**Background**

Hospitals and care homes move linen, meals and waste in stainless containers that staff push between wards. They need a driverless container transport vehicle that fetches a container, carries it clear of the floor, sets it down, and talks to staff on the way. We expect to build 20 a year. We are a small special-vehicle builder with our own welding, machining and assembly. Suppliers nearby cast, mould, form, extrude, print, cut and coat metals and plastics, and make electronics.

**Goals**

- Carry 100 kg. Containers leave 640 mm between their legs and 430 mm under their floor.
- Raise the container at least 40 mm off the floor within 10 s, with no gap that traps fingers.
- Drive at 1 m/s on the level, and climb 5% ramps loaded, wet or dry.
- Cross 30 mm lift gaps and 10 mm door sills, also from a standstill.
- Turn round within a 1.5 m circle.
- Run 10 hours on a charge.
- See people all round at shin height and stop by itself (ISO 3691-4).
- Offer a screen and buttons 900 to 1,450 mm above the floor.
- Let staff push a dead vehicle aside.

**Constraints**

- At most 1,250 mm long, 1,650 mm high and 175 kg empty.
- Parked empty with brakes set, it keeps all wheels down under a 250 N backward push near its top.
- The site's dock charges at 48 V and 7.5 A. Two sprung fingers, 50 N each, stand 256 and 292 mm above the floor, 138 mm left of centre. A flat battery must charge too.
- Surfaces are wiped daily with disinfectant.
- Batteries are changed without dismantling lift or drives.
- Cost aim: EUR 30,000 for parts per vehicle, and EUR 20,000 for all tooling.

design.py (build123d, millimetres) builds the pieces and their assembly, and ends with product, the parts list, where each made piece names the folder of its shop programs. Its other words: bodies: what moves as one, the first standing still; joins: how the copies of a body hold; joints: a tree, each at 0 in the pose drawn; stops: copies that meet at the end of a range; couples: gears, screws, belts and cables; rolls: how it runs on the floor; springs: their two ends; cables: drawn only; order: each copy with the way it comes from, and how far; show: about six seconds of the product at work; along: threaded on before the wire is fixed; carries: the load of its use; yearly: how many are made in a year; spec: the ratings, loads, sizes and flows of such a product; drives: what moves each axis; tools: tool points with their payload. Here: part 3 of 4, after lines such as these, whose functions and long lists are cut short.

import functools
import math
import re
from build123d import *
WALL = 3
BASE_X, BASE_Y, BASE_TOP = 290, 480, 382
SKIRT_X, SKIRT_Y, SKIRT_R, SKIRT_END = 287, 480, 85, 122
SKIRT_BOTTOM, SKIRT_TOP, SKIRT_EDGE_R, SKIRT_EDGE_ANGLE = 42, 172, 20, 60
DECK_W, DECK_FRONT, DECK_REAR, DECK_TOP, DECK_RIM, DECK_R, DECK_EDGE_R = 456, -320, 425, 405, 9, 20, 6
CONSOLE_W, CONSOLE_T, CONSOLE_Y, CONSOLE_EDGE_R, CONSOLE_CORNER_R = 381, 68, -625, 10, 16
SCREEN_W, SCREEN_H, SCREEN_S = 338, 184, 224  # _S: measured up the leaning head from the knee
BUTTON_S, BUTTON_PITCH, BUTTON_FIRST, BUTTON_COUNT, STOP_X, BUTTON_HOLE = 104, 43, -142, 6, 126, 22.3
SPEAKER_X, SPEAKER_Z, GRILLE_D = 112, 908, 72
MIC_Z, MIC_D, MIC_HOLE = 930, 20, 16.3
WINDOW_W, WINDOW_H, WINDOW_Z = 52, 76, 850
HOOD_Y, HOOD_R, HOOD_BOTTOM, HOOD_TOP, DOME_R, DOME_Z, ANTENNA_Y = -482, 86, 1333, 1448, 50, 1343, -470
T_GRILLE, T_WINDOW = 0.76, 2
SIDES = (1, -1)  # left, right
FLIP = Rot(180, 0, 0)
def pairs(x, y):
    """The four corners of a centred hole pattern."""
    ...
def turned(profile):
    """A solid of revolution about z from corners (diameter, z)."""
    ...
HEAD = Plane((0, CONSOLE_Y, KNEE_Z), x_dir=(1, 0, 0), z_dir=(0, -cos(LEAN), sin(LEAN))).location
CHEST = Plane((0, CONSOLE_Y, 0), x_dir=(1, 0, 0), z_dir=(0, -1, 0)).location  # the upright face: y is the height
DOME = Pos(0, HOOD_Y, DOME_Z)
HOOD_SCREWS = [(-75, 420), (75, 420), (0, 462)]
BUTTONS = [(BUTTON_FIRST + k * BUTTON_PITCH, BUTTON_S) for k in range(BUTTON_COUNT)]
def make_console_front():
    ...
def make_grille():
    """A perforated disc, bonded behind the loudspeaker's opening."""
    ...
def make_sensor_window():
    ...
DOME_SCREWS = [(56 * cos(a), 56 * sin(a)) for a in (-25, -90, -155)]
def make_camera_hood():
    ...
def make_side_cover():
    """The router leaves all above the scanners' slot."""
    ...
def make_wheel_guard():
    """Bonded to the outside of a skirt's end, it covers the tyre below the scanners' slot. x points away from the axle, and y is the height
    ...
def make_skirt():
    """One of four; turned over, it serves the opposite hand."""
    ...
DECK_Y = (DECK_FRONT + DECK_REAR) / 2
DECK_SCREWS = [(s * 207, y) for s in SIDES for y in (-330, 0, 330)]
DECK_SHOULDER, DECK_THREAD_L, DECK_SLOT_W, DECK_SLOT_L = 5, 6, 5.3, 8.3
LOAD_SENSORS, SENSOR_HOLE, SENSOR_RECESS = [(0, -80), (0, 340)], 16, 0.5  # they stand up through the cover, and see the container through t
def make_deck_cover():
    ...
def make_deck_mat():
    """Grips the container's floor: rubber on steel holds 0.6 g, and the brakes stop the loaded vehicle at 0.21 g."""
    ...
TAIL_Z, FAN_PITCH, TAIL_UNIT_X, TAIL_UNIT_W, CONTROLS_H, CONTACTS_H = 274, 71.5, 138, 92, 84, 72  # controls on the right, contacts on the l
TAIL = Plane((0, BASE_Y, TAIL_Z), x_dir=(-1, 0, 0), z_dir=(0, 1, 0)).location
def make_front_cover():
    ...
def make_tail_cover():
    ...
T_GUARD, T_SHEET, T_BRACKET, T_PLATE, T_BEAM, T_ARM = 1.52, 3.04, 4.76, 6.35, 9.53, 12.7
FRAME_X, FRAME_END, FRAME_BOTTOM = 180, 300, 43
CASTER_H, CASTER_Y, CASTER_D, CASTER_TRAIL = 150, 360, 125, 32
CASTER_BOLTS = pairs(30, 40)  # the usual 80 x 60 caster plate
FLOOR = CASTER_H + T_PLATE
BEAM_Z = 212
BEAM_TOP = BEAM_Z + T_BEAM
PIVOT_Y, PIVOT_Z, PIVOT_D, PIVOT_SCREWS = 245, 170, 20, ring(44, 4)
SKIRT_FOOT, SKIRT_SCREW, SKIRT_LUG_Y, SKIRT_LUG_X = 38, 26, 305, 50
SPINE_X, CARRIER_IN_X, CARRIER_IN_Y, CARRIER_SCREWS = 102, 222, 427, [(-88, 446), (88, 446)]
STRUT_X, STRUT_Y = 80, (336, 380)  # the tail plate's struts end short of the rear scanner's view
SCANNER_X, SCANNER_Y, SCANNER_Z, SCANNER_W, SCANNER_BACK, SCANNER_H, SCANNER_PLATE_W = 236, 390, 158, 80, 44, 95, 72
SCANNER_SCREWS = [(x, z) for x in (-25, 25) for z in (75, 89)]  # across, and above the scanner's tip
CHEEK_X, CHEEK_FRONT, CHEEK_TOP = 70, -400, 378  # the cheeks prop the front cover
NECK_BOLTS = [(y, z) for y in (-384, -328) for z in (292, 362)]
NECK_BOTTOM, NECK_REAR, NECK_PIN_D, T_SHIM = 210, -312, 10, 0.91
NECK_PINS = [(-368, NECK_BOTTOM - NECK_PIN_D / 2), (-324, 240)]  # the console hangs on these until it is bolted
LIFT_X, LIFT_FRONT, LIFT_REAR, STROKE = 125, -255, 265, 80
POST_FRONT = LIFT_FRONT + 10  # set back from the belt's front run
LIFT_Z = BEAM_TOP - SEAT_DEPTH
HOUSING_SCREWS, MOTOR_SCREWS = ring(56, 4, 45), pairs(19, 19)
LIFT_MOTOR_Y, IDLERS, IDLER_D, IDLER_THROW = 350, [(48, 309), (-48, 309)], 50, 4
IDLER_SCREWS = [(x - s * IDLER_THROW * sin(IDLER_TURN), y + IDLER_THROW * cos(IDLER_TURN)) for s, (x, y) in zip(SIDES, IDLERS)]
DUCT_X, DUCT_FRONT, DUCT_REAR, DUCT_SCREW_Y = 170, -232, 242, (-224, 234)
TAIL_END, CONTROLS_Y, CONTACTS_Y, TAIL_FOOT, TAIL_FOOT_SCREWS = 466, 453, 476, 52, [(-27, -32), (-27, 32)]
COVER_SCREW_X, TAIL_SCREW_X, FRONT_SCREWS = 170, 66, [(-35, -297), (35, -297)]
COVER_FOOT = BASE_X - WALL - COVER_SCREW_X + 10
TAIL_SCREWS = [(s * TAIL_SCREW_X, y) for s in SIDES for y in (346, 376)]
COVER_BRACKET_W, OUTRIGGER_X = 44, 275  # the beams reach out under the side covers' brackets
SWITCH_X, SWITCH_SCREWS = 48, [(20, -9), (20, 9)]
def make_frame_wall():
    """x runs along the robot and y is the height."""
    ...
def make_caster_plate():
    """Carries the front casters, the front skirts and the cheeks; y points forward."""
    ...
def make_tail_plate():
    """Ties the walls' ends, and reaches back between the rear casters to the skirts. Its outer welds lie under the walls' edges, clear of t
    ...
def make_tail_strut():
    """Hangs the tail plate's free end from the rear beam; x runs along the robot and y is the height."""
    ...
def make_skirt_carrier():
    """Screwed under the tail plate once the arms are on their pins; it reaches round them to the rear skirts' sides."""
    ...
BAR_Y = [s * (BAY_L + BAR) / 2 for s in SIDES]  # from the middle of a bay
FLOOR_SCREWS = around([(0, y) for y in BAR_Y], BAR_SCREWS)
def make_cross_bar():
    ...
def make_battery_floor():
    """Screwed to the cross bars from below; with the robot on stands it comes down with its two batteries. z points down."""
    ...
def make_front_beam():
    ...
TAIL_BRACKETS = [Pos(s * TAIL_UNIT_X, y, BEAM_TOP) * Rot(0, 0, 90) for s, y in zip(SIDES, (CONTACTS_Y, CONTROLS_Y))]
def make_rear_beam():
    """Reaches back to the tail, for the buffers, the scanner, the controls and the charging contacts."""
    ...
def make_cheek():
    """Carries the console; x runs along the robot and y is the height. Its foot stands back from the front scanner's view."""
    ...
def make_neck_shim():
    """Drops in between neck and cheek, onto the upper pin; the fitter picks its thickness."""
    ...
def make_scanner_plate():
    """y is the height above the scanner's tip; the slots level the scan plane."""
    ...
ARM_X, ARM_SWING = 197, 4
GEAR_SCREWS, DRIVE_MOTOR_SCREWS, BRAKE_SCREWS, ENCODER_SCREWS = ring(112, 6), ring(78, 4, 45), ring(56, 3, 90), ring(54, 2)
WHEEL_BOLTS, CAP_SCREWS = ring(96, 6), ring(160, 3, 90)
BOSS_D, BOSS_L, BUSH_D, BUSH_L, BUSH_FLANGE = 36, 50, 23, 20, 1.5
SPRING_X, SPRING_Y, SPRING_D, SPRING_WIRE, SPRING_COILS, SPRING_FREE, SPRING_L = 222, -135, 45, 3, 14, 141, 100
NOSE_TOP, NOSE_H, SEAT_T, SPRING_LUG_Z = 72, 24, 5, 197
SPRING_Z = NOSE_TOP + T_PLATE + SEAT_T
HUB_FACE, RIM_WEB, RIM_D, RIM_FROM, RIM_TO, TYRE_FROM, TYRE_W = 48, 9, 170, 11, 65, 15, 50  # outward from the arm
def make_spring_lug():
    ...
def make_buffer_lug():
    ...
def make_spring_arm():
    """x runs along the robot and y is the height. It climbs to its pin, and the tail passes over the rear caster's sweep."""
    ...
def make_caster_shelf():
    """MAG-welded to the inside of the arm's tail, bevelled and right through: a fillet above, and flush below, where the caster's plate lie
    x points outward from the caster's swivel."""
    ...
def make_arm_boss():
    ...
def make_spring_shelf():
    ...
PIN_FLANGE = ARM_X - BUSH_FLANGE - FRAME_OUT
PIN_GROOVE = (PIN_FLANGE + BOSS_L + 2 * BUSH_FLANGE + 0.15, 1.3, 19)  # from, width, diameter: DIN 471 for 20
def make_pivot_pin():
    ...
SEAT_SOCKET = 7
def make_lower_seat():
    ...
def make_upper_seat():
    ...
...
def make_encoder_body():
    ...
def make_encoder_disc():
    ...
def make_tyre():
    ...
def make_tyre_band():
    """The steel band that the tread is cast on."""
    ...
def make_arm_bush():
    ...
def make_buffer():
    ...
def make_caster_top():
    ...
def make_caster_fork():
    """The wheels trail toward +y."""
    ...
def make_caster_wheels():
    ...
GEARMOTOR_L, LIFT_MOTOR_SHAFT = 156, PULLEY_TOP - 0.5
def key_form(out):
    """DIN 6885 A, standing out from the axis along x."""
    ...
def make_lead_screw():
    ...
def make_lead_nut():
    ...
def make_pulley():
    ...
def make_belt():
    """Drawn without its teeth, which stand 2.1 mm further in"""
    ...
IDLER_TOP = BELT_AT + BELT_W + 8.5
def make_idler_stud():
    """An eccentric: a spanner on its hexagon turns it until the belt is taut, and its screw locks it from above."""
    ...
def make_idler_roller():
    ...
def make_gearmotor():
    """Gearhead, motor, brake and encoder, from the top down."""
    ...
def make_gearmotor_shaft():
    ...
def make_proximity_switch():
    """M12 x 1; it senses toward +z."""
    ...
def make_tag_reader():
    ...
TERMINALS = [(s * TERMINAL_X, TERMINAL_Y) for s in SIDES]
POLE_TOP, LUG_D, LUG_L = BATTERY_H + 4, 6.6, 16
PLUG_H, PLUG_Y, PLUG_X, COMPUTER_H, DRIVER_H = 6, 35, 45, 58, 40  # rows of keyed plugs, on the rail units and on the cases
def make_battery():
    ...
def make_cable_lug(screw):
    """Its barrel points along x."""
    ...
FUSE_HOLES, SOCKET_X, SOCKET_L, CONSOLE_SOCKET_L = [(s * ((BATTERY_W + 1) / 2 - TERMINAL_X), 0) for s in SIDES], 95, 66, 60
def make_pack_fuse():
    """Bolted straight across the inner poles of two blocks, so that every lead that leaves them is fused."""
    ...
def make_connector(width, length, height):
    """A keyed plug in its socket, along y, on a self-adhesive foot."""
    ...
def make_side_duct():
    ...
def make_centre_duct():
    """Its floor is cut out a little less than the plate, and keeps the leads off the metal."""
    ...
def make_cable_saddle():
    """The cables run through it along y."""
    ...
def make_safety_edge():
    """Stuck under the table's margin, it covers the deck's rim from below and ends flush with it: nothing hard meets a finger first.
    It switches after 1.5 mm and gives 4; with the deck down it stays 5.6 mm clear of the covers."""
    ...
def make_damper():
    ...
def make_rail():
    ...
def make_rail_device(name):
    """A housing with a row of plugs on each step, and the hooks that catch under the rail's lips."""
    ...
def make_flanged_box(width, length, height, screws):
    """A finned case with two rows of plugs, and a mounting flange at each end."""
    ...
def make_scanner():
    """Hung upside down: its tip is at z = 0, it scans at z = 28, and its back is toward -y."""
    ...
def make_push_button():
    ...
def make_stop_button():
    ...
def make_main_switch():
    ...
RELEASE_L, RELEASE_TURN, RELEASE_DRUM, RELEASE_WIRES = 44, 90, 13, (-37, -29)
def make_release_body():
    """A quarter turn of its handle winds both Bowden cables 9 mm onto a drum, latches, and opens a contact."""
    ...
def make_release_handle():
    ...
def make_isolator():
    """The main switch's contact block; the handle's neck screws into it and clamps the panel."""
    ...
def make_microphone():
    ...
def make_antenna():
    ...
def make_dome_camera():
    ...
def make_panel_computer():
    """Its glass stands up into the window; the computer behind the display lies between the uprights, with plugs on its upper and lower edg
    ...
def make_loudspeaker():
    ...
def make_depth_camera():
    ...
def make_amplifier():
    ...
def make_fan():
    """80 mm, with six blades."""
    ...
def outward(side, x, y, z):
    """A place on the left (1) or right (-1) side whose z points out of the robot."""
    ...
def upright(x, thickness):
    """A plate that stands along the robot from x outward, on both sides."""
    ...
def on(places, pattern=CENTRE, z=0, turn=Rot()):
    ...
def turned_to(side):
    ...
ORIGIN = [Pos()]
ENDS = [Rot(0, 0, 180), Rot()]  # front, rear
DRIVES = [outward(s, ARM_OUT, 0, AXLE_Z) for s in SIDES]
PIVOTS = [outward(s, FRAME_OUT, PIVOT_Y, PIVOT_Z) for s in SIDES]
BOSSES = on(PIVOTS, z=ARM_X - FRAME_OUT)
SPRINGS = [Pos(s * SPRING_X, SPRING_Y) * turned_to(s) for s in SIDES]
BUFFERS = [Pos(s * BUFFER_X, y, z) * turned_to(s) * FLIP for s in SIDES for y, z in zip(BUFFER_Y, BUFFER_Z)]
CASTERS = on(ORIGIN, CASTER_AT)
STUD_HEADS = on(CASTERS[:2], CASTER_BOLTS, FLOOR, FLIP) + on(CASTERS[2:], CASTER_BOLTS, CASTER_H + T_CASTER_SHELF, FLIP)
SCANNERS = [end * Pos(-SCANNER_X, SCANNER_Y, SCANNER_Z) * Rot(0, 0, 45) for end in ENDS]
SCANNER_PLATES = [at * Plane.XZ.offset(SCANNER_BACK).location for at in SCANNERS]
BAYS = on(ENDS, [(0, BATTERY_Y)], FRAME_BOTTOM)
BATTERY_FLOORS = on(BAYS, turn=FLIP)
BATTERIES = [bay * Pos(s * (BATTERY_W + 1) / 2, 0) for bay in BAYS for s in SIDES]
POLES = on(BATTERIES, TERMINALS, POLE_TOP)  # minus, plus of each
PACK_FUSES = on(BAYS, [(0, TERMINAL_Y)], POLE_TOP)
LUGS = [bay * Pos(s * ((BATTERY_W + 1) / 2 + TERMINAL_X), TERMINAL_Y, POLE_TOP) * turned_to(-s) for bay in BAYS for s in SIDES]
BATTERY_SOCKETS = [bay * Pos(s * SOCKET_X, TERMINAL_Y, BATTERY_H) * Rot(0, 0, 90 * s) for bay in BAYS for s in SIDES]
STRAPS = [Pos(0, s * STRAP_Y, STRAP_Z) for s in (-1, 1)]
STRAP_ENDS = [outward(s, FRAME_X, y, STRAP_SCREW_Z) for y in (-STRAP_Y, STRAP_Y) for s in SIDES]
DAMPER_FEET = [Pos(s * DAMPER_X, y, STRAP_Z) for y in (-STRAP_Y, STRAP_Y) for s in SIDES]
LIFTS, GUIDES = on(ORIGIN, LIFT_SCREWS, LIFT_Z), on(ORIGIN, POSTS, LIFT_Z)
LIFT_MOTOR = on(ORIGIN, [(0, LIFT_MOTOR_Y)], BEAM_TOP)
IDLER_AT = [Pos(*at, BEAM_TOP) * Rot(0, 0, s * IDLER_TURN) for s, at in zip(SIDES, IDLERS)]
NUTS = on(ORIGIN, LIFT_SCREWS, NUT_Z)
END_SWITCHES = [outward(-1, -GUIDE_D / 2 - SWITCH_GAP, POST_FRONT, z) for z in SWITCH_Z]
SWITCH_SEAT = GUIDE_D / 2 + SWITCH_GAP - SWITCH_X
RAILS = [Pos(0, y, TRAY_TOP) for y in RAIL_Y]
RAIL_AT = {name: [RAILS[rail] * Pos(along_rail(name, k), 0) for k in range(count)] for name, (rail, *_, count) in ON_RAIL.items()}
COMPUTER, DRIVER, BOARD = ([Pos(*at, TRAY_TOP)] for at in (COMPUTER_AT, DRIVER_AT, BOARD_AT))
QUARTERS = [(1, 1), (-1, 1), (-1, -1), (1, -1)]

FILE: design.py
SKIRTS = [Pos(0, 0, (SKIRT_TOP + SKIRT_BOTTOM) / 2) * Rot(0, 0, a) * Rot(0, b, 0) * Pos(SKIRT_X - SKIRT_R, SKIRT_Y - SKIRT_R) * Rot(0, 0, -45) for a in (0, 180)
          for b in (0, 180)]
SKIRT_BRACKETS = [at * FLIP for i, j in QUARTERS for at in (
    Pos(i * (SKIRT_X - WALL), j * SKIRT_LUG_Y, (CASTER_H if j > 0 else FLOOR) + T_BRACKET) * turned_to(i),
    Pos(i * SKIRT_LUG_X, j * (SKIRT_Y - WALL), FLOOR + T_BRACKET) * Rot(0, 0, 90 * j))]
WHEEL_GUARDS = [outward(j, i * j * (SKIRT_X + T_GUARD / 2), 0, 0) for i, j in QUARTERS]
COVER_BRACKETS = [Pos(s * (BASE_X - WALL), y, BEAM_TOP) * turned_to(s) for s in SIDES for y in (LIFT_FRONT, LIFT_REAR)]
TAIL_RIBS = [outward(-1, -s * TAIL_SCREW_X - COVER_BRACKET_W / 2, BASE_Y - WALL, BEAM_TOP) for s in SIDES]
NECK_AT = [outward(s, NECK_X + T_BEAM, y, z) for s in SIDES for y, z in NECK_BOLTS]
ACROSS = outward(1, 0, 0, 0)
CROSS_TUBES = on([CHEST], [(0, CROSS_Z[1])], -TUBE_MID, ACROSS) + on([HEAD], [(0, CROSS_S)], -TUBE_MID, ACROSS)
STUB_TUBES = on([CHEST], [(s * (CROSS_L - STUB_L) / 2, CROSS_Z[0]) for s in SIDES], -TUBE_MID, ACROSS)
SCREEN, SPEAKERS = on([HEAD], [(0, SCREEN_S)]), on([CHEST], [(s * SPEAKER_X, SPEAKER_Z) for s in SIDES])
DEPTH_CAMERA, MICROPHONE, AMPLIFIER = on([CHEST], [(0, WINDOW_Z)]), on([CHEST], [(0, MIC_Z)]), on([CHEST], [AMPLIFIER_AT], -TUBE_DEPTH, FLIP)
CONTACT_BLOCK, CONTROLS = ([at * TAIL_LEG.location] for at in TAIL_BRACKETS)
STOPS = on([HEAD], [(STOP_X, BUTTON_S)]) + on(CONTROLS, [REAR_STOP_AT])
MAIN_SWITCH, RELEASE = on(CONTROLS, [MAIN_SWITCH_AT]), on(CONTROLS, [RELEASE_AT])
RING_NUTS = on(on([HEAD], BUTTONS) + STOPS[:1], z=-WALL, turn=FLIP) + on(STOPS[1:] + RELEASE, z=-T_SHEET, turn=FLIP)
ANTENNA, BACK_SEATS = [Pos(0, ANTENNA_Y, HOOD_TOP)], on(SHELL_SCREWS, z=-BACK_DEPTH, turn=FLIP)
FAN_HOLES = pairs(FAN_PITCH / 2, FAN_PITCH / 2)
CONTACTS = on(CONTACT_BLOCK, [(0, y) for x, y in CONTACT_SCREWS if x > 0], CONTACT_BLOCK_T)
CHARGING_LUGS = on(CONTACT_BLOCK, CONTACT_SCREWS[2:], -NUT[4][1], Rot(0, 180, 0))  # each between two nuts, so that no plastic lies in the joint
TAIL_NUTS = on([TAIL], FAN_HOLES, -WALL - 25, FLIP) + on(CONTACT_BLOCK, CONTACT_SCREWS[:2], 0, FLIP) + on(CHARGING_LUGS, z=1)
LOOM_X, TAIL_LOOM_X, LOOP_X, LOOP_Y = 42.5, 35, 160, 20
CONSOLE_SOCKET = Pos(LOOM_X, -320, FLOOR) * Rot(0, 0, 180)
SADDLES = [*on(STRAPS[:1], [(LOOM_X, 0)], T_SHEET), *on(STRAPS[1:], [(s * TAIL_LOOM_X, 0) for s in SIDES], T_SHEET),
           *on([CHEST], [(LOOM_X, z) for z in CROSS_Z], -TUBE_DEPTH), *on(ORIGIN, [(s * LOOP_X, -s * LOOP_Y) for s in SIDES], TABLE_Z, FLIP)]
SIDE_DUCTS = on(ORIGIN, [(s * DUCT_X, (DUCT_FRONT + DUCT_REAR) / 2) for s in SIDES], BEAM_TOP)
READER, LOAD_AT = [Pos(0, READER_Y, TABLE_Z)], on(ORIGIN, LOAD_SENSORS, TABLE_Z)

SCREWS = {  # the standard's name, and the places
    "Pivot screw": ("ISO10642 M6x16", on(PIVOTS, PIVOT_SCREWS, PIN_FLANGE)),
    "Gearbox screw": ("ISO4762 M8x22", on(DRIVES, GEAR_SCREWS, -T_ARM, FLIP)),
    "Drive motor screw": ("ISO4762 M5x20", on(DRIVES, DRIVE_MOTOR_SCREWS, MOTOR_FACE - 10, FLIP)),
    "Brake screw": ("ISO4762 M4x40", on(DRIVES, BRAKE_SCREWS, BRAKE_BACK, FLIP)),
    "Encoder screw": ("ISO4762 M3x8", on(DRIVES, ENCODER_SCREWS, BRAKE_BACK - 2, FLIP)),
    "Wheel bolt": ("ISO4762 M8x20", on(DRIVES, WHEEL_BOLTS, HUB_FACE + RIM_WEB)),
    "Hub cap screw": ("ISO10642 M3x10", on(DRIVES, CAP_SCREWS, RIM_TO + T_SHEET)),
    "Preload screw": ("ISO4017 M10x35", on(SPRINGS, z=SPRING_Z + SPRING_L + SEAT_T - SEAT_SOCKET + 35)),
    "Scanner screw": ("ISO4762 M5x16", on(SCANNER_PLATES, SCANNER_SCREWS, T_PLATE)),
    "Terminal screw": ("ISO4762 M5x10", on(POLES, z=1)),
    "Floor screw": ("ISO10642 M6x16", on(BATTERY_FLOORS, FLOOR_SCREWS, T_BRACKET)),
    "Strap screw": ("ISO4762 M6x14", on(STRAP_ENDS, z=T_PLATE)),
    "Housing screw": ("ISO4762 M5x14", on(LIFTS, HOUSING_SCREWS, HOUSING_FLANGE)),
    "Nut screw": ("ISO4762 M4x16", on(NUTS, NUT_SCREWS, NUT_FLANGE + 6)),
    "Lift motor screw": ("ISO4762 M6x20", on(LIFT_MOTOR, MOTOR_SCREWS)),
    "Idler screw": ("ISO4762 M8x55", on(ORIGIN, IDLER_SCREWS, BEAM_TOP + IDLER_TOP)),
    "Pulley screw": ("ISO4762 M4x10", on(LIFT_MOTOR, z=PULLEY_TOP + 1.5)),
    "Post screw": ("ISO4762 M6x16", on(GUIDES, z=POST_TOP + T_SHEET)),
    "Switch bracket screw": ("ISO4762 M5x12", on([Pos(SWITCH_X, POST_FRONT, BEAM_TOP)], SWITCH_SCREWS, T_SHEET)),
    "Damper screw": ("ISO7380 M5x12", on(DAMPER_FEET, z=TRAY_TOP - STRAP_Z)),
    "Rail screw": ("ISO7380 M4x6", on(RAILS, RAIL_SCREWS, 1)),
    "Case screw": ("ISO7380 M4x6", on(COMPUTER, COMPUTER_SCREWS, 2) + on(DRIVER, DRIVER_SCREWS, 2)),
    "Duct screw": ("ISO7380 M4x6", on(ORIGIN, CENTRE_DUCT_SCREWS, TRAY_TOP + DUCT_WALL)
                   + on(ORIGIN, [(s * DUCT_X, y) for s in SIDES for y in DUCT_SCREW_Y], BEAM_TOP + DUCT_WALL)),
    "Board screw": ("ISO7380 M3x6", on(BOARD, BOARD_SCREWS, BOARD_LIFT + T_BOARD)),
    "Skirt screw": ("ISO4762 M6x12", on(SKIRT_BRACKETS, [(-SKIRT_SCREW, 0)], 0, FLIP)),
    "Carrier screw": ("ISO4762 M6x12", on(ORIGIN, CARRIER_SCREWS, CASTER_H - T_PLATE, FLIP)),
    "Bracket screw": ("ISO4762 M6x12", on(TAIL_BRACKETS[:1], TAIL_FOOT_SCREWS, T_BRACKET) + on(TAIL_BRACKETS[1:], TAIL_FOOT_SCREWS, T_SHEET)),
    "Block screw": ("ISO7380 M4x14", on(CONTACT_BLOCK, BLOCK_SCREWS, CONTACT_BLOCK_T + T_BLOCK_WASHER)),
    "Neck bolt": ("ISO4762 M10x20", NECK_AT),
    "Screen screw": ("ISO4762 M4x10", on(SCREEN, VESA, -SCREEN_DEPTH - T_SHEET, FLIP)),
    "Loudspeaker screw": ("ISO4762 M4x10", on(SPEAKERS, SPEAKER_SCREWS, -TUBE_DEPTH, FLIP)),
    "Camera screw": ("ISO7380 M4x8", on(DEPTH_CAMERA, CAMERA_SCREWS, -TUBE_DEPTH - 3, FLIP) + on(AMPLIFIER, AMPLIFIER_SCREWS, 2)),
    "Dome screw": ("ISO10642 M3x10", on([DOME], DOME_SCREWS, HOOD_BOTTOM - DOME_Z, FLIP)),
    "Hood screw": ("ISO4762 M4x8", on([HEAD], HOOD_SCREWS, -WALL, FLIP)),
    "Console screw": ("ISO7380 M5x45", on(BACK_SEATS, z=WALL + T_BACK_FLANGE)),
    "Fan screw": ("ISO7380 M4x35", on([TAIL], FAN_HOLES)),

    "Cover screw": ("ISO4762 M6x12", on(COVER_BRACKETS, [(10 - COVER_FOOT, 0)], T_BRACKET) + on(ORIGIN, TAIL_SCREWS + FRONT_SCREWS, BEAM_TOP + T_SHEET)),
    "Guard screw": ("ISO7380 M4x6", GUARD_SCREWS),
    "Reader screw": ("ISO4762 M4x10", on(READER, READER_SCREWS, -4, FLIP)),
    "Table screw": ("ISO7380 M5x12", on(ORIGIN, TABLE_SCREWS, TABLE_Z + T_PLATE - TABLE_RECESS_DEPTH)),
}
# These clamp less than their own diameter and stretch too little to stay tight, so they are bought with a polyamide patch on the thread (DIN 267-28).
PATCHED = ["Encoder screw", "Hub cap screw", "Terminal screw", "Floor screw", "Pulley screw", "Post screw", "Switch bracket screw", "Damper screw",
           "Rail screw", "Case screw", "Duct screw", "Board screw", "Skirt screw", "Bracket screw", "Screen screw", "Loudspeaker screw", "Camera screw",
           "Cover screw", "Guard screw", "Table screw"]


def placed(piece, places):
    return [at * piece for at in places]


def screws(name):
    return placed(make_screw(SCREWS[name][0]), SCREWS[name][1])


if __name__ == "__main__":
    assembly = Compound(children=[
        *placed(make_frame_wall(), upright(FRAME_X, T_PLATE)),  # Frame wall
        ENDS[0] * Pos(0, 0, CASTER_H) * make_caster_plate(),  # Caster plate-1
        Pos(0, 0, CASTER_H) * make_tail_plate(),  # Tail plate-1
        *placed(make_tail_strut(), upright(STRUT_X, T_PLATE)),  # Tail strut
        Pos(0, 0, CASTER_H - T_PLATE) * make_skirt_carrier(),  # Skirt carrier-1
        *placed(make_cross_bar(), on(BAYS, [(0, y) for y in BAR_Y])),  # Cross bar
        *placed(make_battery_floor(), BATTERY_FLOORS),  # Battery floor
        Pos(0, 0, BEAM_Z) * make_front_beam(),  # Front beam-1
        Pos(0, 0, BEAM_Z) * make_rear_beam(),  # Rear beam-1
        *placed(make_cheek(), upright(CHEEK_X, T_BEAM)),  # Cheek
        *placed(make_scanner_plate(), SCANNER_PLATES),  # Scanner plate
        *placed(make_spring_lug(), on(SPRINGS, z=SPRING_LUG_Z)),  # Spring lug
        *placed(make_buffer_lug(), on(BUFFERS[::2], z=-T_BEAM)),  # Buffer lug
        *placed(make_buffer(), BUFFERS),  # Buffer
        *placed(make_caster_top(), CASTERS),  # Caster top
        *placed(make_caster_fork(), CASTERS),  # Caster fork
        *placed(make_caster_wheels(), on(CASTERS, [(0, CASTER_TRAIL)], CASTER_D / 2, Rot(0, 90, 0))),  # Caster wheels
        *placed(bought(sleeve(0, 8, 0, 25)), STUD_HEADS),  # Caster stud
        *placed(make_locking_nut(8), on(CASTERS, CASTER_BOLTS, CASTER_H - 4, FLIP)),  # Caster nut
        *placed(make_pivot_pin(), PIVOTS),  # Pivot pin
        *placed(make_circlip(PIN_GROOVE[2], 26), on(PIVOTS, z=PIN_GROOVE[0] + 0.05)),  # Pivot circlip
        *placed(make_spring_arm(), upright(ARM_X, T_ARM)),  # Spring arm
        *placed(make_arm_boss(), BOSSES),  # Arm boss
        *placed(make_arm_bush(), [at * end for at in BOSSES for end in (Pos(), Pos(0, 0, BOSS_L) * FLIP)]),  # Arm bush
        *placed(make_caster_shelf(), [at * Pos(0, 0, CASTER_H) * turned_to(s) for at, s in zip(CASTERS[2:], SIDES)]),  # Caster shelf
        *placed(make_spring_shelf(), on(SPRINGS, z=NOSE_TOP)),  # Spring shelf
        *placed(make_lower_seat(), on(SPRINGS, z=NOSE_TOP + T_PLATE)),  # Lower seat
        *placed(make_wheel_spring(), on(SPRINGS, z=SPRING_Z)),  # Wheel spring
        *placed(make_upper_seat(), on(SPRINGS, z=SPRING_Z + SPRING_L + SEAT_T, turn=FLIP)),  # Upper seat
        *placed(make_nut(10), on(SPRINGS, z=SPRING_LUG_Z + T_BEAM)),  # Preload nut
        *placed(make_gearbox_housing(), DRIVES),  # Gearbox housing
        *placed(make_gearbox_hub(), DRIVES),  # Gearbox hub
        *placed(make_gearbox_pinion(), DRIVES),  # Gearbox pinion
        *placed(make_drive_stator(), DRIVES),  # Drive stator
        *placed(make_drive_rotor(), DRIVES),  # Drive rotor
        *placed(make_brake_body(), DRIVES),  # Brake body
        *placed(make_brake_disc(), DRIVES),  # Brake disc
        *placed(make_brake_yoke(), DRIVES),  # Brake yoke
        *placed(make_encoder_body(), DRIVES),  # Encoder body
        *placed(make_encoder_disc(), DRIVES),  # Encoder disc
        *placed(make_wheel_rim(), DRIVES),  # Wheel rim
        *placed(make_tyre(), DRIVES),  # Tyre
        *placed(make_tyre_band(), DRIVES),  # Tyre band
        *placed(make_hub_cap(), on(DRIVES, z=RIM_TO)),  # Hub cap
        *placed(make_scanner(), SCANNERS),  # Laser scanner
        *placed(make_battery(), BATTERIES),  # Battery
        *placed(make_cable_lug(5), LUGS),  # Cable lug
        *placed(make_pack_fuse(), PACK_FUSES),  # Pack fuse
        *placed(make_connector(16, SOCKET_L, 15), BATTERY_SOCKETS),  # Battery socket
        *placed(make_battery_strap(), STRAPS),  # Battery strap
        *placed(bought(block(2 * BATTERY_W - 10, STRAP_W, -T_PAD, 0)), STRAPS),  # Battery pad
        *placed(bought(turned([(6, -0.9), (8.7, -0.9), (8.7, 0), (11, 0), (11, 4), (6, 4)])), on(STRAP_ENDS, z=STRAP_X - FRAME_X - T_SHEET, turn=FLIP)),  # Strap nut
        *placed(bought(sleeve(0, 5, 0, 12)), DAMPER_FEET),  # Damper stud
        *placed(make_damper(), on(DAMPER_FEET, z=T_SHEET)),  # Damper
        *placed(make_bearing_housing(), LIFTS),  # Bearing housing
        *placed(bought(sleeve(22, BEARING_OD, 0, BEARING_W)), on(LIFTS, z=BEARING_AT)),  # Bearing outer ring
        *placed(bought(sleeve(BEARING_D, 21.95, 0, BEARING_W)), on(LIFTS, z=BEARING_AT)),  # Bearing inner ring
        *placed(make_circlip(27, HOUSING_GROOVE[2]), on(LIFTS, z=BEARING_TOP + 0.02)),  # Bearing circlip
        *placed(make_lead_screw(), LIFTS),  # Lead screw
        *placed(make_lead_nut(), NUTS),  # Lead nut
        *placed(bought(key_form(7.5)), LIFTS + LIFT_MOTOR),  # Key
        *placed(make_pulley(), LIFTS + LIFT_MOTOR),  # Pulley
        *placed(make_bearing_nut(), on(LIFTS, z=BEARING_AT, turn=FLIP)),  # Bearing nut
        *placed(make_nut(12), on(GUIDES, z=BEAM_Z - LIFT_Z, turn=FLIP)),  # Post nut
        *placed(make_nut_tube(), on(NUTS, z=NUT_FLANGE)),  # Nut tube
        *placed(make_gearmotor(), LIFT_MOTOR),  # Lift motor
        *placed(make_gearmotor_shaft(), LIFT_MOTOR),  # Lift motor shaft
        *placed(bought(sleeve(4.3, 16, 0, 1.5)), on(LIFT_MOTOR, z=PULLEY_TOP)),  # Pulley washer
        *placed(make_idler_stud(), IDLER_AT),  # Idler stud
        *placed(make_idler_roller(), IDLER_AT),  # Idler roller
        Pos(0, 0, LIFT_Z) * make_belt(),  # Belt-1
        *placed(make_guide_post(), GUIDES),  # Guide post
        *placed(make_guide_tube(), on(GUIDES, z=POST_FOOT)),  # Guide tube
        *placed(bought(sleeve(POST_D + 0.03, GUIDE_BUSH_D + 0.07, 0, GUIDE_BUSH_L)), on(GUIDES, z=POST_FOOT)),  # Guide bush
        *placed(make_stop_washer(), on(GUIDES, z=POST_TOP)),  # Stop washer
        Pos(SWITCH_X, POST_FRONT, BEAM_TOP) * Rot(0, 0, 180) * make_switch_bracket(),  # Switch bracket-1
        *placed(make_proximity_switch(), END_SWITCHES),  # End switch
        *placed(make_proximity_switch(), on(LOAD_AT, z=SENSOR_FACE)),  # Load sensor
        *placed(make_nut(12, 17, 4), on(END_SWITCHES, z=SWITCH_SEAT - T_SHEET, turn=FLIP) + on(END_SWITCHES, z=SWITCH_SEAT) + on(LOAD_AT, turn=FLIP)),  # Sensor nut
        Pos(0, 0, TABLE_Z) * make_lift_table(),  # Lift table-1
        *placed(make_side_guard(), SIDE_GUARDS),  # Side guard
        *placed(make_end_guard(), END_GUARDS),  # End guard
        *placed(make_tag_reader(), READER),  # Tag reader
        Pos(0, DECK_Y, TABLE_Z) * make_safety_edge(),  # Safety edge-1
        *placed(make_cable_saddle(), SADDLES),  # Cable saddle
        Pos(0, DECK_Y, DECK_TOP) * make_deck_cover(),  # Deck cover-1
        Pos(0, DECK_Y, DECK_TOP) * make_deck_mat(),  # Deck mat-1
        Pos(0, 0, TRAY_Z) * make_electronics_plate(),  # Electronics plate-1
        Pos(0, 0, TRAY_TOP) * make_centre_duct(),  # Centre duct-1
        *placed(make_side_duct(), SIDE_DUCTS),  # Side duct
        CONSOLE_SOCKET * make_connector(30, CONSOLE_SOCKET_L, 28),  # Console socket-1
        *placed(make_rail(), RAILS),  # Rail
        *placed(make_rail_device("Fuse holder"), RAIL_AT["Fuse holder"]),  # Fuse holder
        *placed(make_rail_device("Contactor"), RAIL_AT["Contactor"]),  # Contactor
        *placed(make_rail_device("Charge relay"), RAIL_AT["Charge relay"]),  # Charge relay
        *placed(make_rail_device("Converter 24 V"), RAIL_AT["Converter 24 V"]),  # Converter 24 V
        *placed(make_rail_device("Lift controller"), RAIL_AT["Lift controller"]),  # Lift controller
        *placed(make_rail_device("Safety controller"), RAIL_AT["Safety controller"]),  # Safety controller
        *placed(make_rail_device("Ethernet switch"), RAIL_AT["Ethernet switch"]),  # Ethernet switch
        *placed(make_rail_device("Wireless client"), RAIL_AT["Wireless client"]),  # Wireless client
        *placed(make_rail_device("Converter 12 V"), RAIL_AT["Converter 12 V"]),  # Converter 12 V
        *placed(make_rail_device("Branch fuses"), RAIL_AT["Branch fuses"]),  # Branch fuses
        *placed(make_rail_device("Charge fuse"), RAIL_AT["Charge fuse"]),  # Charge fuse
        *placed(make_rail_device("Charge diode"), RAIL_AT["Charge diode"]),  # Charge diode
        *placed(make_rail_device("Precharge resistor"), RAIL_AT["Precharge resistor"]),  # Precharge resistor
        *placed(make_rail_device("Battery guard"), RAIL_AT["Battery guard"]),  # Battery guard
        *placed(make_flanged_box(106, 172, COMPUTER_H, COMPUTER_SCREWS), COMPUTER),  # Vehicle computer
        *placed(make_flanged_box(106, 102, DRIVER_H, DRIVER_SCREWS), DRIVER),  # Drive controller
        *placed(bought(sleeve(3, 4.2, 0, 13)), on(BOARD, BOARD_SCREWS, -T_BRACKET)),  # Standoff
        *placed(make_interface_board(), on(BOARD, z=BOARD_LIFT)),  # Interface board
        *placed(make_skirt(), SKIRTS),  # Skirt
        *placed(make_skirt_bracket(), SKIRT_BRACKETS),  # Skirt bracket
        *placed(make_wheel_guard(), WHEEL_GUARDS),  # Wheel guard
        *placed(make_side_cover(), [turned_to(s) for s in SIDES]),  # Side cover
        Rot(0, 0, -90) * make_front_cover(),  # Front cover-1
        Rot(0, 0, 90) * make_tail_cover(),  # Tail cover-1
        *placed(make_cover_bracket(), COVER_BRACKETS),  # Cover bracket
        *placed(make_tail_rib(), TAIL_RIBS),  # Tail rib
        Pos(0, FRONT_WEB_Y, BEAM_TOP) * Rot(0, 0, -90) * make_front_bracket(),  # Front bracket-1
        *placed(make_fan(), on([TAIL], z=-WALL, turn=FLIP)),  # Fan
        TAIL_BRACKETS[0] * make_contact_bracket(),  # Contact bracket-1
        TAIL_BRACKETS[1] * make_control_bracket(),  # Control bracket-1
        *placed(make_contact_block(), CONTACT_BLOCK),  # Contact block
        *placed(bought(sleeve(4.3, BLOCK_SLEEVE_D, 0, CONTACT_BLOCK_T)), on(CONTACT_BLOCK, BLOCK_SCREWS)),  # Block sleeve
        *placed(bought(sleeve(4.3, 9, 0, T_BLOCK_WASHER)), on(CONTACT_BLOCK, BLOCK_SCREWS, CONTACT_BLOCK_T)),  # Block washer
        *placed(make_charging_contact(), CONTACTS),  # Charging contact
        *placed(bought(sleeve(0, 4, 0, 25)), on(CONTACTS, CONTACT_STUDS, T_CONTACT, FLIP)),  # Contact stud
        *placed(make_nut(4), on(CONTACT_BLOCK, CONTACT_SCREWS[2:], 0, FLIP)),  # Contact nut
        *placed(make_cable_lug(4), CHARGING_LUGS),  # Charging lug
        *placed(make_locking_nut(4), TAIL_NUTS),  # Tail nut
        *placed(make_main_switch(), MAIN_SWITCH),  # Main switch
        *placed(make_isolator(), on(MAIN_SWITCH, z=-T_SHEET)),  # Isolator
        *placed(make_release_body(), RELEASE),  # Release body
        *placed(make_release_handle(), RELEASE),  # Release handle
        *placed(make_upright(), [Pos(s * UPRIGHT_X, CONSOLE_Y + TUBE_MID, UPRIGHT_FOOT) for s in SIDES]),  # Upright
        *placed(make_cross_tube(), CROSS_TUBES),  # Cross tube
        *placed(make_stub_tube(), STUB_TUBES),  # Stub tube
        *placed(make_middle_tube(), on([CHEST], [(0, CROSS_Z[0])], -TUBE_MID, ACROSS)),  # Middle tube
        *placed(make_neck(), upright(NECK_X, T_BEAM)),  # Neck
        *placed(make_neck_shim(), upright(NECK_X - T_SHIM, T_SHIM)),  # Neck shim
        *placed(make_neck_pin(), [outward(s, CHEEK_X, y, z) for s in SIDES for y, z in NECK_PINS]),  # Neck pin
        *placed(make_screen_plate(), on(SCREEN, z=-SCREEN_DEPTH - T_SHEET)),  # Screen plate
        *placed(make_chest_plate(), on([CHEST], z=-TUBE_DEPTH)),  # Chest plate
        *placed(bought(turned([(4, -0.9), (5.4, -0.9), (5.4, 0), (7.9, 0), (7.9, 2), (4, 2)])), on([CHEST], CHEST_NUTS, -PLATE_DEPTH)),  # Chest nut
        *placed(make_panel_computer(), SCREEN),  # Touchscreen
        *placed(make_loudspeaker(), SPEAKERS),  # Loudspeaker
        *placed(make_depth_camera(), DEPTH_CAMERA),  # Depth camera
        *placed(make_amplifier(), AMPLIFIER),  # Amplifier
        HEAD * make_console_front(),  # Console front-1
        *placed(make_shell_boss(), on(SHELL_SCREWS, z=-WALL, turn=FLIP)),  # Shell boss
        *placed(make_grille(), on(SPEAKERS, z=-WALL - T_GRILLE)),  # Grille
        *placed(make_sensor_window(), on(DEPTH_CAMERA, z=-WALL - T_WINDOW)),  # Sensor window
        *placed(make_microphone(), MICROPHONE),  # Microphone
        *placed(make_push_button(), on([HEAD], BUTTONS)),  # Push button
        *placed(bought(sleeve(BUTTON_HOLE, 52, 0, 1)), STOPS),  # Stop collar
        *placed(make_stop_button(), on(STOPS, z=1)),  # Stop button
        *placed(make_nut(22, 26, 4), RING_NUTS),  # Ring nut
        DOME * make_camera_hood(),  # Camera hood-1
        DOME * make_dome_camera(),  # Dome camera-1
        *placed(bought(sleeve(4, 5, -6, 0)), on([HEAD], HOOD_SCREWS, turn=FLIP)),  # Hood insert
        *placed(make_antenna(), ANTENNA),  # Antenna
        *placed(make_nut(16, 19, 4), on(MICROPHONE + ANTENNA, z=-WALL, turn=FLIP)),  # Panel nut
        BACK_PLACE * make_console_back(),  # Console back-1
        *placed(bought(sleeve(5.3, BACK_SLEEVE_D, 0, WALL), sleeve(5.3, BACK_FLANGE_D, WALL, WALL + T_BACK_FLANGE)), BACK_SEATS),  # Console sleeve
        *screws("Pivot screw"),  # Pivot screw
        *screws("Gearbox screw"),  # Gearbox screw
        *screws("Drive motor screw"),  # Drive motor screw
        *screws("Brake screw"),  # Brake screw
        *screws("Encoder screw"),  # Encoder screw
        *screws("Wheel bolt"),  # Wheel bolt
        *screws("Hub cap screw"),  # Hub cap screw
        *screws("Preload screw"),  # Preload screw
        *screws("Scanner screw"),  # Scanner screw
        *screws("Terminal screw"),  # Terminal screw
        *screws("Floor screw"),  # Floor screw
        *screws("Strap screw"),  # Strap screw
        *screws("Housing screw"),  # Housing screw
        *screws("Nut screw"),  # Nut screw
        *screws("Lift motor screw"),  # Lift motor screw
        *screws("Pulley screw"),  # Pulley screw
        *screws("Post screw"),  # Post screw
        *screws("Switch bracket screw"),  # Switch bracket screw
        *screws("Damper screw"),  # Damper screw
        *screws("Rail screw"),  # Rail screw
        *screws("Case screw"),  # Case screw
        *screws("Board screw"),  # Board screw
        *screws("Skirt screw"),  # Skirt screw
        *screws("Neck bolt"),  # Neck bolt
        *screws("Screen screw"),  # Screen screw
        *screws("Loudspeaker screw"),  # Loudspeaker screw
        *screws("Camera screw"),  # Camera screw
        *screws("Dome screw"),  # Dome screw
        *screws("Hood screw"),  # Hood screw
        *screws("Console screw"),  # Console screw
        *screws("Fan screw"),  # Fan screw
        *screws("Cover screw"),  # Cover screw
        *screws("Guard screw"),  # Guard screw
        *screws("Reader screw"),  # Reader screw
        *screws("Table screw"),  # Table screw
        *placed(make_deck_screw(), on([Pos(0, DECK_Y, DECK_TOP)], DECK_SCREWS)),  # Deck screw
        *screws("Idler screw"),  # Idler screw
        *screws("Duct screw"),  # Duct screw
        *screws("Carrier screw"),  # Carrier screw
        *screws("Bracket screw"),  # Bracket screw
        *screws("Block screw"),  # Block screw
    ])

# ---------------------------------------------------------------- the product
RED, BLACK, STEEL, BARE = "#8f1f29 plastic", "black paint", "zinc steel", "aluminium"
S235, AL6061, AL5052 = "mild steel S235", "aluminium 6061-T6", "aluminium 5052-H32"
MADE = {
    **dict.fromkeys(["Frame wall", "Caster plate", "Cross bar", "Front beam", "Rear beam", "Cheek", "Scanner plate", "Spring lug", "Buffer lug",
                     "Tail plate", "Skirt carrier", "Spring arm", "Arm boss", "Spring shelf"], (S235, BLACK)),
    "Caster shelf": ("structural steel S355", BLACK),
    **dict.fromkeys(["Battery strap", "Stop washer", "Neck shim", "Control bracket", "Contact bracket"], (S235, STEEL)),
    **dict.fromkeys(["Pivot pin", "Guide post"], ("steel C45", "steel")),
    **dict.fromkeys(["Lower seat", "Upper seat", "Wheel rim", "Bearing housing", "Nut tube", "Guide tube", "Lift table", "Cross tube", "Stub tube",
                     "Middle tube", "Neck", "Shell boss"], (AL6061, BARE)),
    **dict.fromkeys(["Battery floor", "Switch bracket", "Electronics plate", "Screen plate", "Chest plate"], (AL5052, BARE)),
    **dict.fromkeys(["Side guard", "End guard", "Wheel guard", "Skirt bracket", "Cover bracket", "Front bracket"], (AL5052, "black anodised aluminium")),
    **dict.fromkeys(["Console front", "Console back", "Side cover", "Front cover", "Tail cover", "Skirt", "Deck cover"], ("ABS V0", RED)),
    "Upright": ("aluminium 6063-T6", BARE), "Wheel spring": ("spring steel", "blackened steel"), "Hub cap": (AL5052, "#dcd2cc paint"),
    "Camera hood": ("PA12", "#8f1f29 paint"), "Grille": ("steel DC01", "#64161e paint"), "Sensor window": ("acrylic", "#1c1616 plastic"),
    "Contact block": ("acetal (POM)", "black plastic"), "Charging contact": ("copper", "nickel"), "Interface board": ("FR4", "green plastic"),
    "Deck mat": ("rubber", "#8f1f29 rubber"), "Tail strut": (S235, BLACK), "Tail rib": (AL5052, "black anodised aluminium"),
}


def part(name, finish, grams, *tapped, **more):
    return {"bought": name, "finish": finish, "grams": grams, **({"threads": sum(tapped, [])} if tapped else {}), **more}


GEARBOX = "planetary wheel gearbox 28:1 with sealed wheel bearings, 33 N m, IP54"
DRIVE_MOTOR, BRAKE = "brushless motor 48 V 400 W 3000 rpm", "spring-applied brake 24 V 6 W 1 N m with hand release"
ENCODER = "safety sine-cosine encoder 5 V 1024 lines, PL d"
CASTER, IDLER = "twin-wheel swivel castor 125 mm, 100 kg", "smooth belt idler 50 mm on ball bearings, eccentric 4 mm, for M8"
RELEASE_UNIT = "latching quarter-turn control for two Bowden cables, with break contact, 22 mm"
LEAD_SET, LIFT_BEARING = "lead screw Tr16x4 with machined end and flanged bronze nut", "double-row angular-contact ball bearing 3201-2RS"
TYRE = "press-on antistatic polyurethane tyre 200 x 50 x 170 on a steel band, 92 Shore A"
GEARMOTOR = "brushless gear motor 48 V 120 W 20:1 with brake and encoder"
PROXIMITY = part("inductive proximity switch M12, 6 mm on all metals, 10 to 30 V PNP", "nickel", 25, threads(12, CENTRE, 0, -38, True))
ISOLATOR = "main switch 60 V 40 A, 22 mm central fixing"
GREY, DARK = "grey plastic", "black plastic"

STAINLESS = {"material": "stainless steel 304", "finish": "stainless steel"}  # on the nickel-plated contacts, where zinc would be eaten away
BOUGHT = {
    **{name: {"bought": standard + " with thread lock patch" * (name in PATCHED)} for name, (standard, _) in SCREWS.items()},
    "Deck screw": part("low-head shoulder screw M4, shoulder 5 x 3, head 9 x 1.3, with locking patch", "blackened steel", 1.5,
                       threads(4, CENTRE, -WALL, -WALL - DECK_THREAD_L, True)),
    "Console sleeve": part("flanged steel spacer sleeve 5.3 x 7 x 3, flange 15 x 1.2", "blackened steel", 1.9),
    "Block sleeve": part("steel spacer sleeve 4.3 x 6 x 8", STEEL, 0.9), "Block washer": {"bought": "ISO7089 M4"},
    "Caster nut": {"bought": "ISO7040 M8"}, "Neck pin": {"bought": "ISO2338 10x20"}, "Preload nut": {"bought": "ISO4035 M10"},
    "Post nut": {"bought": "ISO4035 M12x1"},
    "Tail nut": {"bought": "ISO10511 M4", **STAINLESS}, "Contact nut": {"bought": "ISO4032 M4", **STAINLESS},
    "Contact stud": {"bought": "STUD M4x25", **STAINLESS},
    "Caster stud": {"bought": "STUD M8x25"}, "Chest nut": {"bought": "CLINCH M4"},
    "Bearing nut": part("self-locking slotted bearing nut GUK 12x1", STEEL, 9, threads(12, CENTRE, 0, 7.6)),
    "Strap nut": {"bought": "CLINCH M6"}, "Damper stud": {"bought": "STUD M5x12"}, "Standoff": {"bought": "STANDOFF M3x13"},
    "Hood insert": {"bought": "INSERT M4x6"},
    "Sensor nut": part("sensor lock nut M12x1", "nickel", 4, threads(12, CENTRE, 0, 4)),
    "Ring nut": part("panel ring nut M22x1", "nickel", 6, threads(22, CENTRE, 0, 4)),
    "Panel nut": part("panel nut M16x1", "nickel", 4, threads(16, CENTRE, 0, 4)),
    "Pulley washer": part("shaft end washer 4.3 x 16 x 1.5", STEEL, 2), "Key": part("parallel key DIN 6885 A 4x4x16", "steel", 2),
    "Pivot circlip": part("circlip DIN 471 20x1.2", "blackened steel", 2, material="spring steel"),
    "Bearing circlip": part("circlip DIN 472 32x1.2", "blackened steel", 2, material="spring steel", flexible=True),
    "Buffer": part("rubber buffer 25 x 15 with M6 stud", "black rubber", 16, threads(6, CENTRE, 0, -8, True), material="rubber NR"),
    "Damper": part("rubber-metal mount 20 x 30, M5 tapped at both ends", "black rubber", 22, threads(5, CENTRE, 0, 11),
                   threads(5, CENTRE, DAMPER_H, DAMPER_H - 11)),
    "Caster top": part(CASTER, STEEL, 400), "Caster fork": part(CASTER, STEEL, 450), "Caster wheels": part(CASTER, "dark grey rubber", 650),
    "Arm bush": part("flanged PTFE-lined steel bush 20 x 23 x 21.5", "steel", 19, material="steel DC01"),
    "Guide bush": part("PTFE-lined steel bush 25 x 28 x 30", "steel", 28, material="steel DC01"),
    "Gearbox housing": part(GEARBOX, "steel", 1900, threads(8, GEAR_SCREWS, 0, 10), threads(5, DRIVE_MOTOR_SCREWS, -T_ARM, 0)),
    "Gearbox hub": part(GEARBOX, "steel", 2100, threads(8, WHEEL_BOLTS, HUB_FACE, HUB_FACE - 16)), "Gearbox pinion": part(GEARBOX, "steel", 150),
    "Drive stator": part(DRIVE_MOTOR, BLACK, 1300, threads(4, BRAKE_SCREWS, MOTOR_BACK, MOTOR_BACK + 11)), "Drive rotor": part(DRIVE_MOTOR, "steel", 520),
    "Brake body": part(BRAKE, STEEL, 520, threads(3, ENCODER_SCREWS, BRAKE_BACK, BRAKE_BACK + 8)), "Brake disc": part(BRAKE, "steel", 50),
    "Brake yoke": part(BRAKE, STEEL, 30),
    "Encoder body": part(ENCODER, DARK, 40), "Encoder disc": part(ENCODER, BARE, 8),
    "Tyre": part(TYRE, "dark grey rubber", 410), "Tyre band": part(TYRE, "steel", 640, material=S235),
    "Laser scanner": part("safety laser scanner 270 degrees 24 V 4 W, 16 field sets", DARK, 670,
                          [{"male": False, "d": 5, "pitch": PITCH[5], "from": [x, -SCANNER_BACK, z], "to": [x, 12 - SCANNER_BACK, z]} for x,
                           z in SCANNER_SCREWS]),
    "Battery": part("sealed lead-acid battery 12 V 30 Ah", "dark grey plastic", 9300, threads(5, TERMINALS, POLE_TOP, POLE_TOP - 11)),
    "Cable lug": part("ring terminal 6 mm2 for M5", "tin", 3, material="copper"),
    "Pack fuse": part("bolt-down fuse 70 V 50 A, M5 at 30 mm", "tin", 4),
    "Battery socket": part("keyed single-pole battery plug and socket 75 A on an adhesive foot", "red plastic", 25),
    "Console socket": part("keyed hybrid plug and socket for supply, Ethernet, stop circuit and coax on an adhesive foot", DARK, 60),
    "Side duct": part("slotted wiring duct 30 x 80", GREY, 160, material="PVC"), "Centre duct": part("slotted wiring duct 50 x 80", GREY, 70, material="PVC"),
    "Charging lug": part("ring terminal 2.5 mm2 for M4", "tin", 3, material="copper"),
    "Cable saddle": part("self-adhesive cable saddle 24 x 20", "white plastic", 3, material="PA6"),
    "Battery pad": part("self-adhesive EPDM foam strip 36 x 5", "black rubber", 9, material="foam"),
    "Safety edge": part("self-adhesive miniature safety edge 14 x 8, 24 V, 8k2 end resistor", "black rubber", 190, material="rubber EPDM"),
    "Bearing outer ring": part(LIFT_BEARING, "steel", 35), "Bearing inner ring": part(LIFT_BEARING, "steel", 20),
    "Lead screw": part(LEAD_SET, "steel", 190, threads(12, CENTRE, -15, BEARING_AT + 1, True)),
    "Lead nut": part(LEAD_SET, "bronze", 150, threads(4, NUT_SCREWS, 0, NUT_FLANGE)),
    "Pulley": part("toothed pulley 24-5M-15, bore 12 with keyway", BARE, 55),
    "Belt": part("toothed belt 1790-5M-15", "black rubber", 110, material="rubber CR"),
    "Lift motor": part(GEARMOTOR, BLACK, 1700, threads(6, MOTOR_SCREWS, -T_BEAM, -T_BEAM - 13)),
    "Lift motor shaft": part(GEARMOTOR, "steel", 90, threads(4, CENTRE, LIFT_MOTOR_SHAFT, LIFT_MOTOR_SHAFT - 11)),
    "Idler stud": part(IDLER, STEEL, 150), "Idler roller": part(IDLER, "steel", 150),
    "End switch": PROXIMITY, "Load sensor": PROXIMITY, "Tag reader": part("RFID tag reader 13.56 MHz 12 V 2 W with two sensor inputs", "blue plastic", 220),
    "Rail": part("top-hat rail EN 60715 35 x 7.5", STEEL, 88),
    "Branch fuses": part("two rail fuse holders with 10 A fuses, 80 V DC", "white plastic", 70),
    "Fuse holder": part("rail fuse holder with 40 A fuse, 80 V DC", "white plastic", 120),
    "Contactor": part("DC contactor 48 V 40 A, coil 24 V 4 W, mirror contact", GREY, 420),
    "Charge fuse": part("rail fuse holder with 10 A fuse, 80 V DC", "white plastic", 35), "Charge diode": part("blocking diode module 100 V 20 A", GREY, 130),
    "Precharge resistor": part("precharge resistor 22 ohm 25 W in a rail housing", GREY, 50),
    "Battery guard": part("under-voltage cut-off 48 V 10 A, opens below 43 V", GREY, 90),
    "Charge relay": part("charge relay 60 V 20 A, coil 48 V 1 W, with signal contact", "orange plastic", 110),
    "Converter 24 V": part("DC converter 48 V to 24 V 120 W", BARE, 510),
    "Converter 12 V": part("DC converter 48 V to 12 V 100 W", BARE, 380),
    "Lift controller": part("motor controller 48 V 10 A, 24 V logic supply, CAN, safe torque off, brake output, safe 8k2 edge input", GREY, 280),
    "Safety controller": part("safety controller 24 V 8 W, PL e, with speed monitor for two encoders and Ethernet gateway", "yellow plastic", 680),
    "Ethernet switch": part("Ethernet switch 12 V 3 W, 8 ports", "blue plastic", 260),
    "Wireless client": part("wireless LAN client 12 V 5 W", GREY, 330), "Vehicle computer": part("fanless vehicle computer 12 V 20 W", BARE, 1200),
    "Drive controller": part("dual brushless drive controller 48 V 2 x 30 A, 24 V logic supply, CAN, safe torque off", BLACK, 550),
    "Fan": part("filter fan 80 mm 24 V 2 W", DARK, 90),
    "Main switch": part(ISOLATOR, DARK, 25, threads(22, CENTRE, 0, -16, True)), "Isolator": part(ISOLATOR, GREY, 120, threads(22, CENTRE, 0, -15)),
    "Release body": part(RELEASE_UNIT, STEEL, 80, threads(22, CENTRE, 0, -16, True)), "Release handle": part(RELEASE_UNIT, "yellow plastic", 20),
    "Push button": part("lit push button 12 to 24 V, 22 mm", "stainless steel", 30, threads(22, CENTRE, 0, -18, True)),
    "Stop button": part("emergency stop button 24 V, two break contacts, 22 mm", "#b3211c plastic", 50, threads(22, CENTRE, 0, -16, True)),
    "Stop collar": part("emergency stop collar 52 mm", "#efe2b8 plastic", 2),
    "Touchscreen": part("open-frame touch panel computer 14 inch 12 V 25 W", "#c6cdd0 plastic", 2300, threads(4, VESA, -SCREEN_DEPTH, 9 - SCREEN_DEPTH)),
    "Loudspeaker": part("loudspeaker 76 mm 8 ohm 5 W", DARK, 160, threads(4, SPEAKER_SCREWS, -PLATE_DEPTH, 9 - PLATE_DEPTH)),
    "Depth camera": part("time-of-flight 3D camera 12 V 8 W", BLACK, 350), "Amplifier": part("audio amplifier 12 V 10 W", BLACK, 110),
    "Microphone": part("panel microphone 16 mm", "#2a1416 plastic", 12, threads(16, CENTRE, 0, -18, True)),
    "Dome camera": part("dome network camera 12 V 4 W", "#141012 plastic", 380,
                        threads(3, DOME_SCREWS, HOOD_BOTTOM + WALL - DOME_Z, HOOD_BOTTOM + WALL - DOME_Z + 7)),
    "Antenna": part("wireless LAN antenna, M16 stud", "#b9848a plastic", 45, threads(16, CENTRE, 0, -14, True)),
}


def these(name, *numbers):
    return [f"{name}-{n}" for n in numbers]


def run(name, count, group=0):
    """The copies of one of several like groups, count in each."""
    return these(name, *range(group * count + 1, (group + 1) * count + 1))


def one(k, *names):
    return [f"{name}-{k + 1}" for name in names]


def every(name):
    return run(name, len(SCREWS[name][1]))


def put(copies, way=None, travel=40):
    return {"put": copies, "from": list(way), "travel": travel} if way else {"put": copies}


def driven(copies, travel=0):
    """Screws that all go in the same way."""
    name, _, number = copies[0].rpartition("-")
    standard, places = SCREWS[name]
    return put(copies, Plane(places[int(number) - 1]).z_dir, travel or int(standard.split("x")[1]) + 2)


def group(name, steps, way=None, travel=40):
    return [{"group": name, "steps": steps}, put(["@" + name], way, travel)]


UP, DOWN, AHEAD, ASTERN = (0, 0, 1), (0, 0, -1), (0, -1, 0), (0, 1, 0)
OUT_OF_HEAD = Plane(HEAD).z_dir
HANDS, SWIVELS = ["left", "right"], [f"caster {k + 1}" for k in range(4)]
bodies = {"frame": ["Frame wall-1"],
          "table": [*one(0, "Lift table", "Deck cover", "Deck mat", "Tag reader", "Safety edge"), *these("Cable saddle", 6, 7), *run("Lead nut", 4),
                    *run("Nut tube", 4), *run("Guide tube", 2), *run("Guide bush", 2), *run("Side guard", 2), *run("End guard", 2),
                    *run("Load sensor", 2), *these("Sensor nut", 5, 6), *every("Nut screw"), *every("Guard screw"), *every("Reader screw"),
                    *every("Table screw"), *run("Deck screw", 6)],
          "lift motor": ["Lift motor shaft-1", "Pulley-5", "Key-5", "Pulley washer-1", "Pulley screw-1"],
          "release": ["Release handle-1"]}
joints = [{"name": "lift", "type": "slide", "on": "frame", "moves": "table", "at": [0, DECK_Y, TABLE_Z], "axis": UP, "range": [0, STROKE]},
          {"name": "lift motor", "type": "hinge", "on": "frame", "moves": "lift motor", "at": [0, LIFT_MOTOR_Y, BEAM_TOP], "axis": UP},
          {"name": "release", "type": "hinge", "on": "frame", "moves": "release", "at": list(RELEASE[0].position), "axis": ASTERN, "range": [0, RELEASE_TURN],
           "holds_by": one(0, "Release body", "Release handle")}]
stops = [{"joint": "lift", "at": 0, "between": ["Guide tube-1", "Guide post-1"]}, {"joint": "lift", "at": STROKE, "between": ["Guide tube-1", "Stop washer-1"]}]
drives = [{"joint": "lift", "by": ["Lift motor-1", "Lift motor shaft-1"], "rated": 1600, "peak": 2800, "speed": 10, "brake": True}]
joins, couples, springs, wheels = [], [], [], []

# The frame is MAG-welded in a jig, faced and bored for the lift, and powder-coated. Screws in tapped metal that have no patch are set with medium threadlocker.
order = [put(["Frame wall-1"]), put(run("Cross bar", 4), (-1, 0, 0)), put(["Frame wall-2"], (-1, 0, 0)),
         put(["Caster plate-1"], AHEAD), put(["Tail plate-1"], ASTERN), put(run("Tail strut", 2), UP), put(one(0, "Front beam", "Rear beam"), UP),
         put(run("Cheek", 2) + run("Scanner plate", 2), UP)]
for k, s in enumerate(SIDES):
    wall, cheek, out = f"Frame wall-{k + 1}", f"Cheek-{k + 1}", (s, 0, 0)
    joins += [[wall, other, "weld"] for other in [*run("Cross bar", 4), *one(0, "Caster plate", "Tail plate", "Front beam", "Rear beam"),
                                                  *one(k, "Spring lug", "Buffer lug")]]
    joins += [[cheek, other, "weld"] for other in one(0, "Caster plate", "Front beam")] + [[pin, cheek, "press"] for pin in run("Neck pin", 2, k)]
    joins += [[f"Tail strut-{k + 1}", other, "weld"] for other in one(0, "Tail plate", "Rear beam")]
    order += [put(one(k, "Spring lug", "Buffer lug"), out), put(run("Neck pin", 2, k), out, 12)]
joins += [["Scanner plate-1", "Front beam-1", "weld"], ["Scanner plate-2", "Rear beam-1", "weld"]]
order += [put(run("Buffer", 4), DOWN, 10)]


def caster_steps(k):
    return [put(run("Caster stud", 4, k), UP, 26), put(one(k, "Caster top", "Caster fork", "Caster wheels"), DOWN), put(run("Caster nut", 4, k), DOWN, 16)]


order += caster_steps(0) + caster_steps(1)
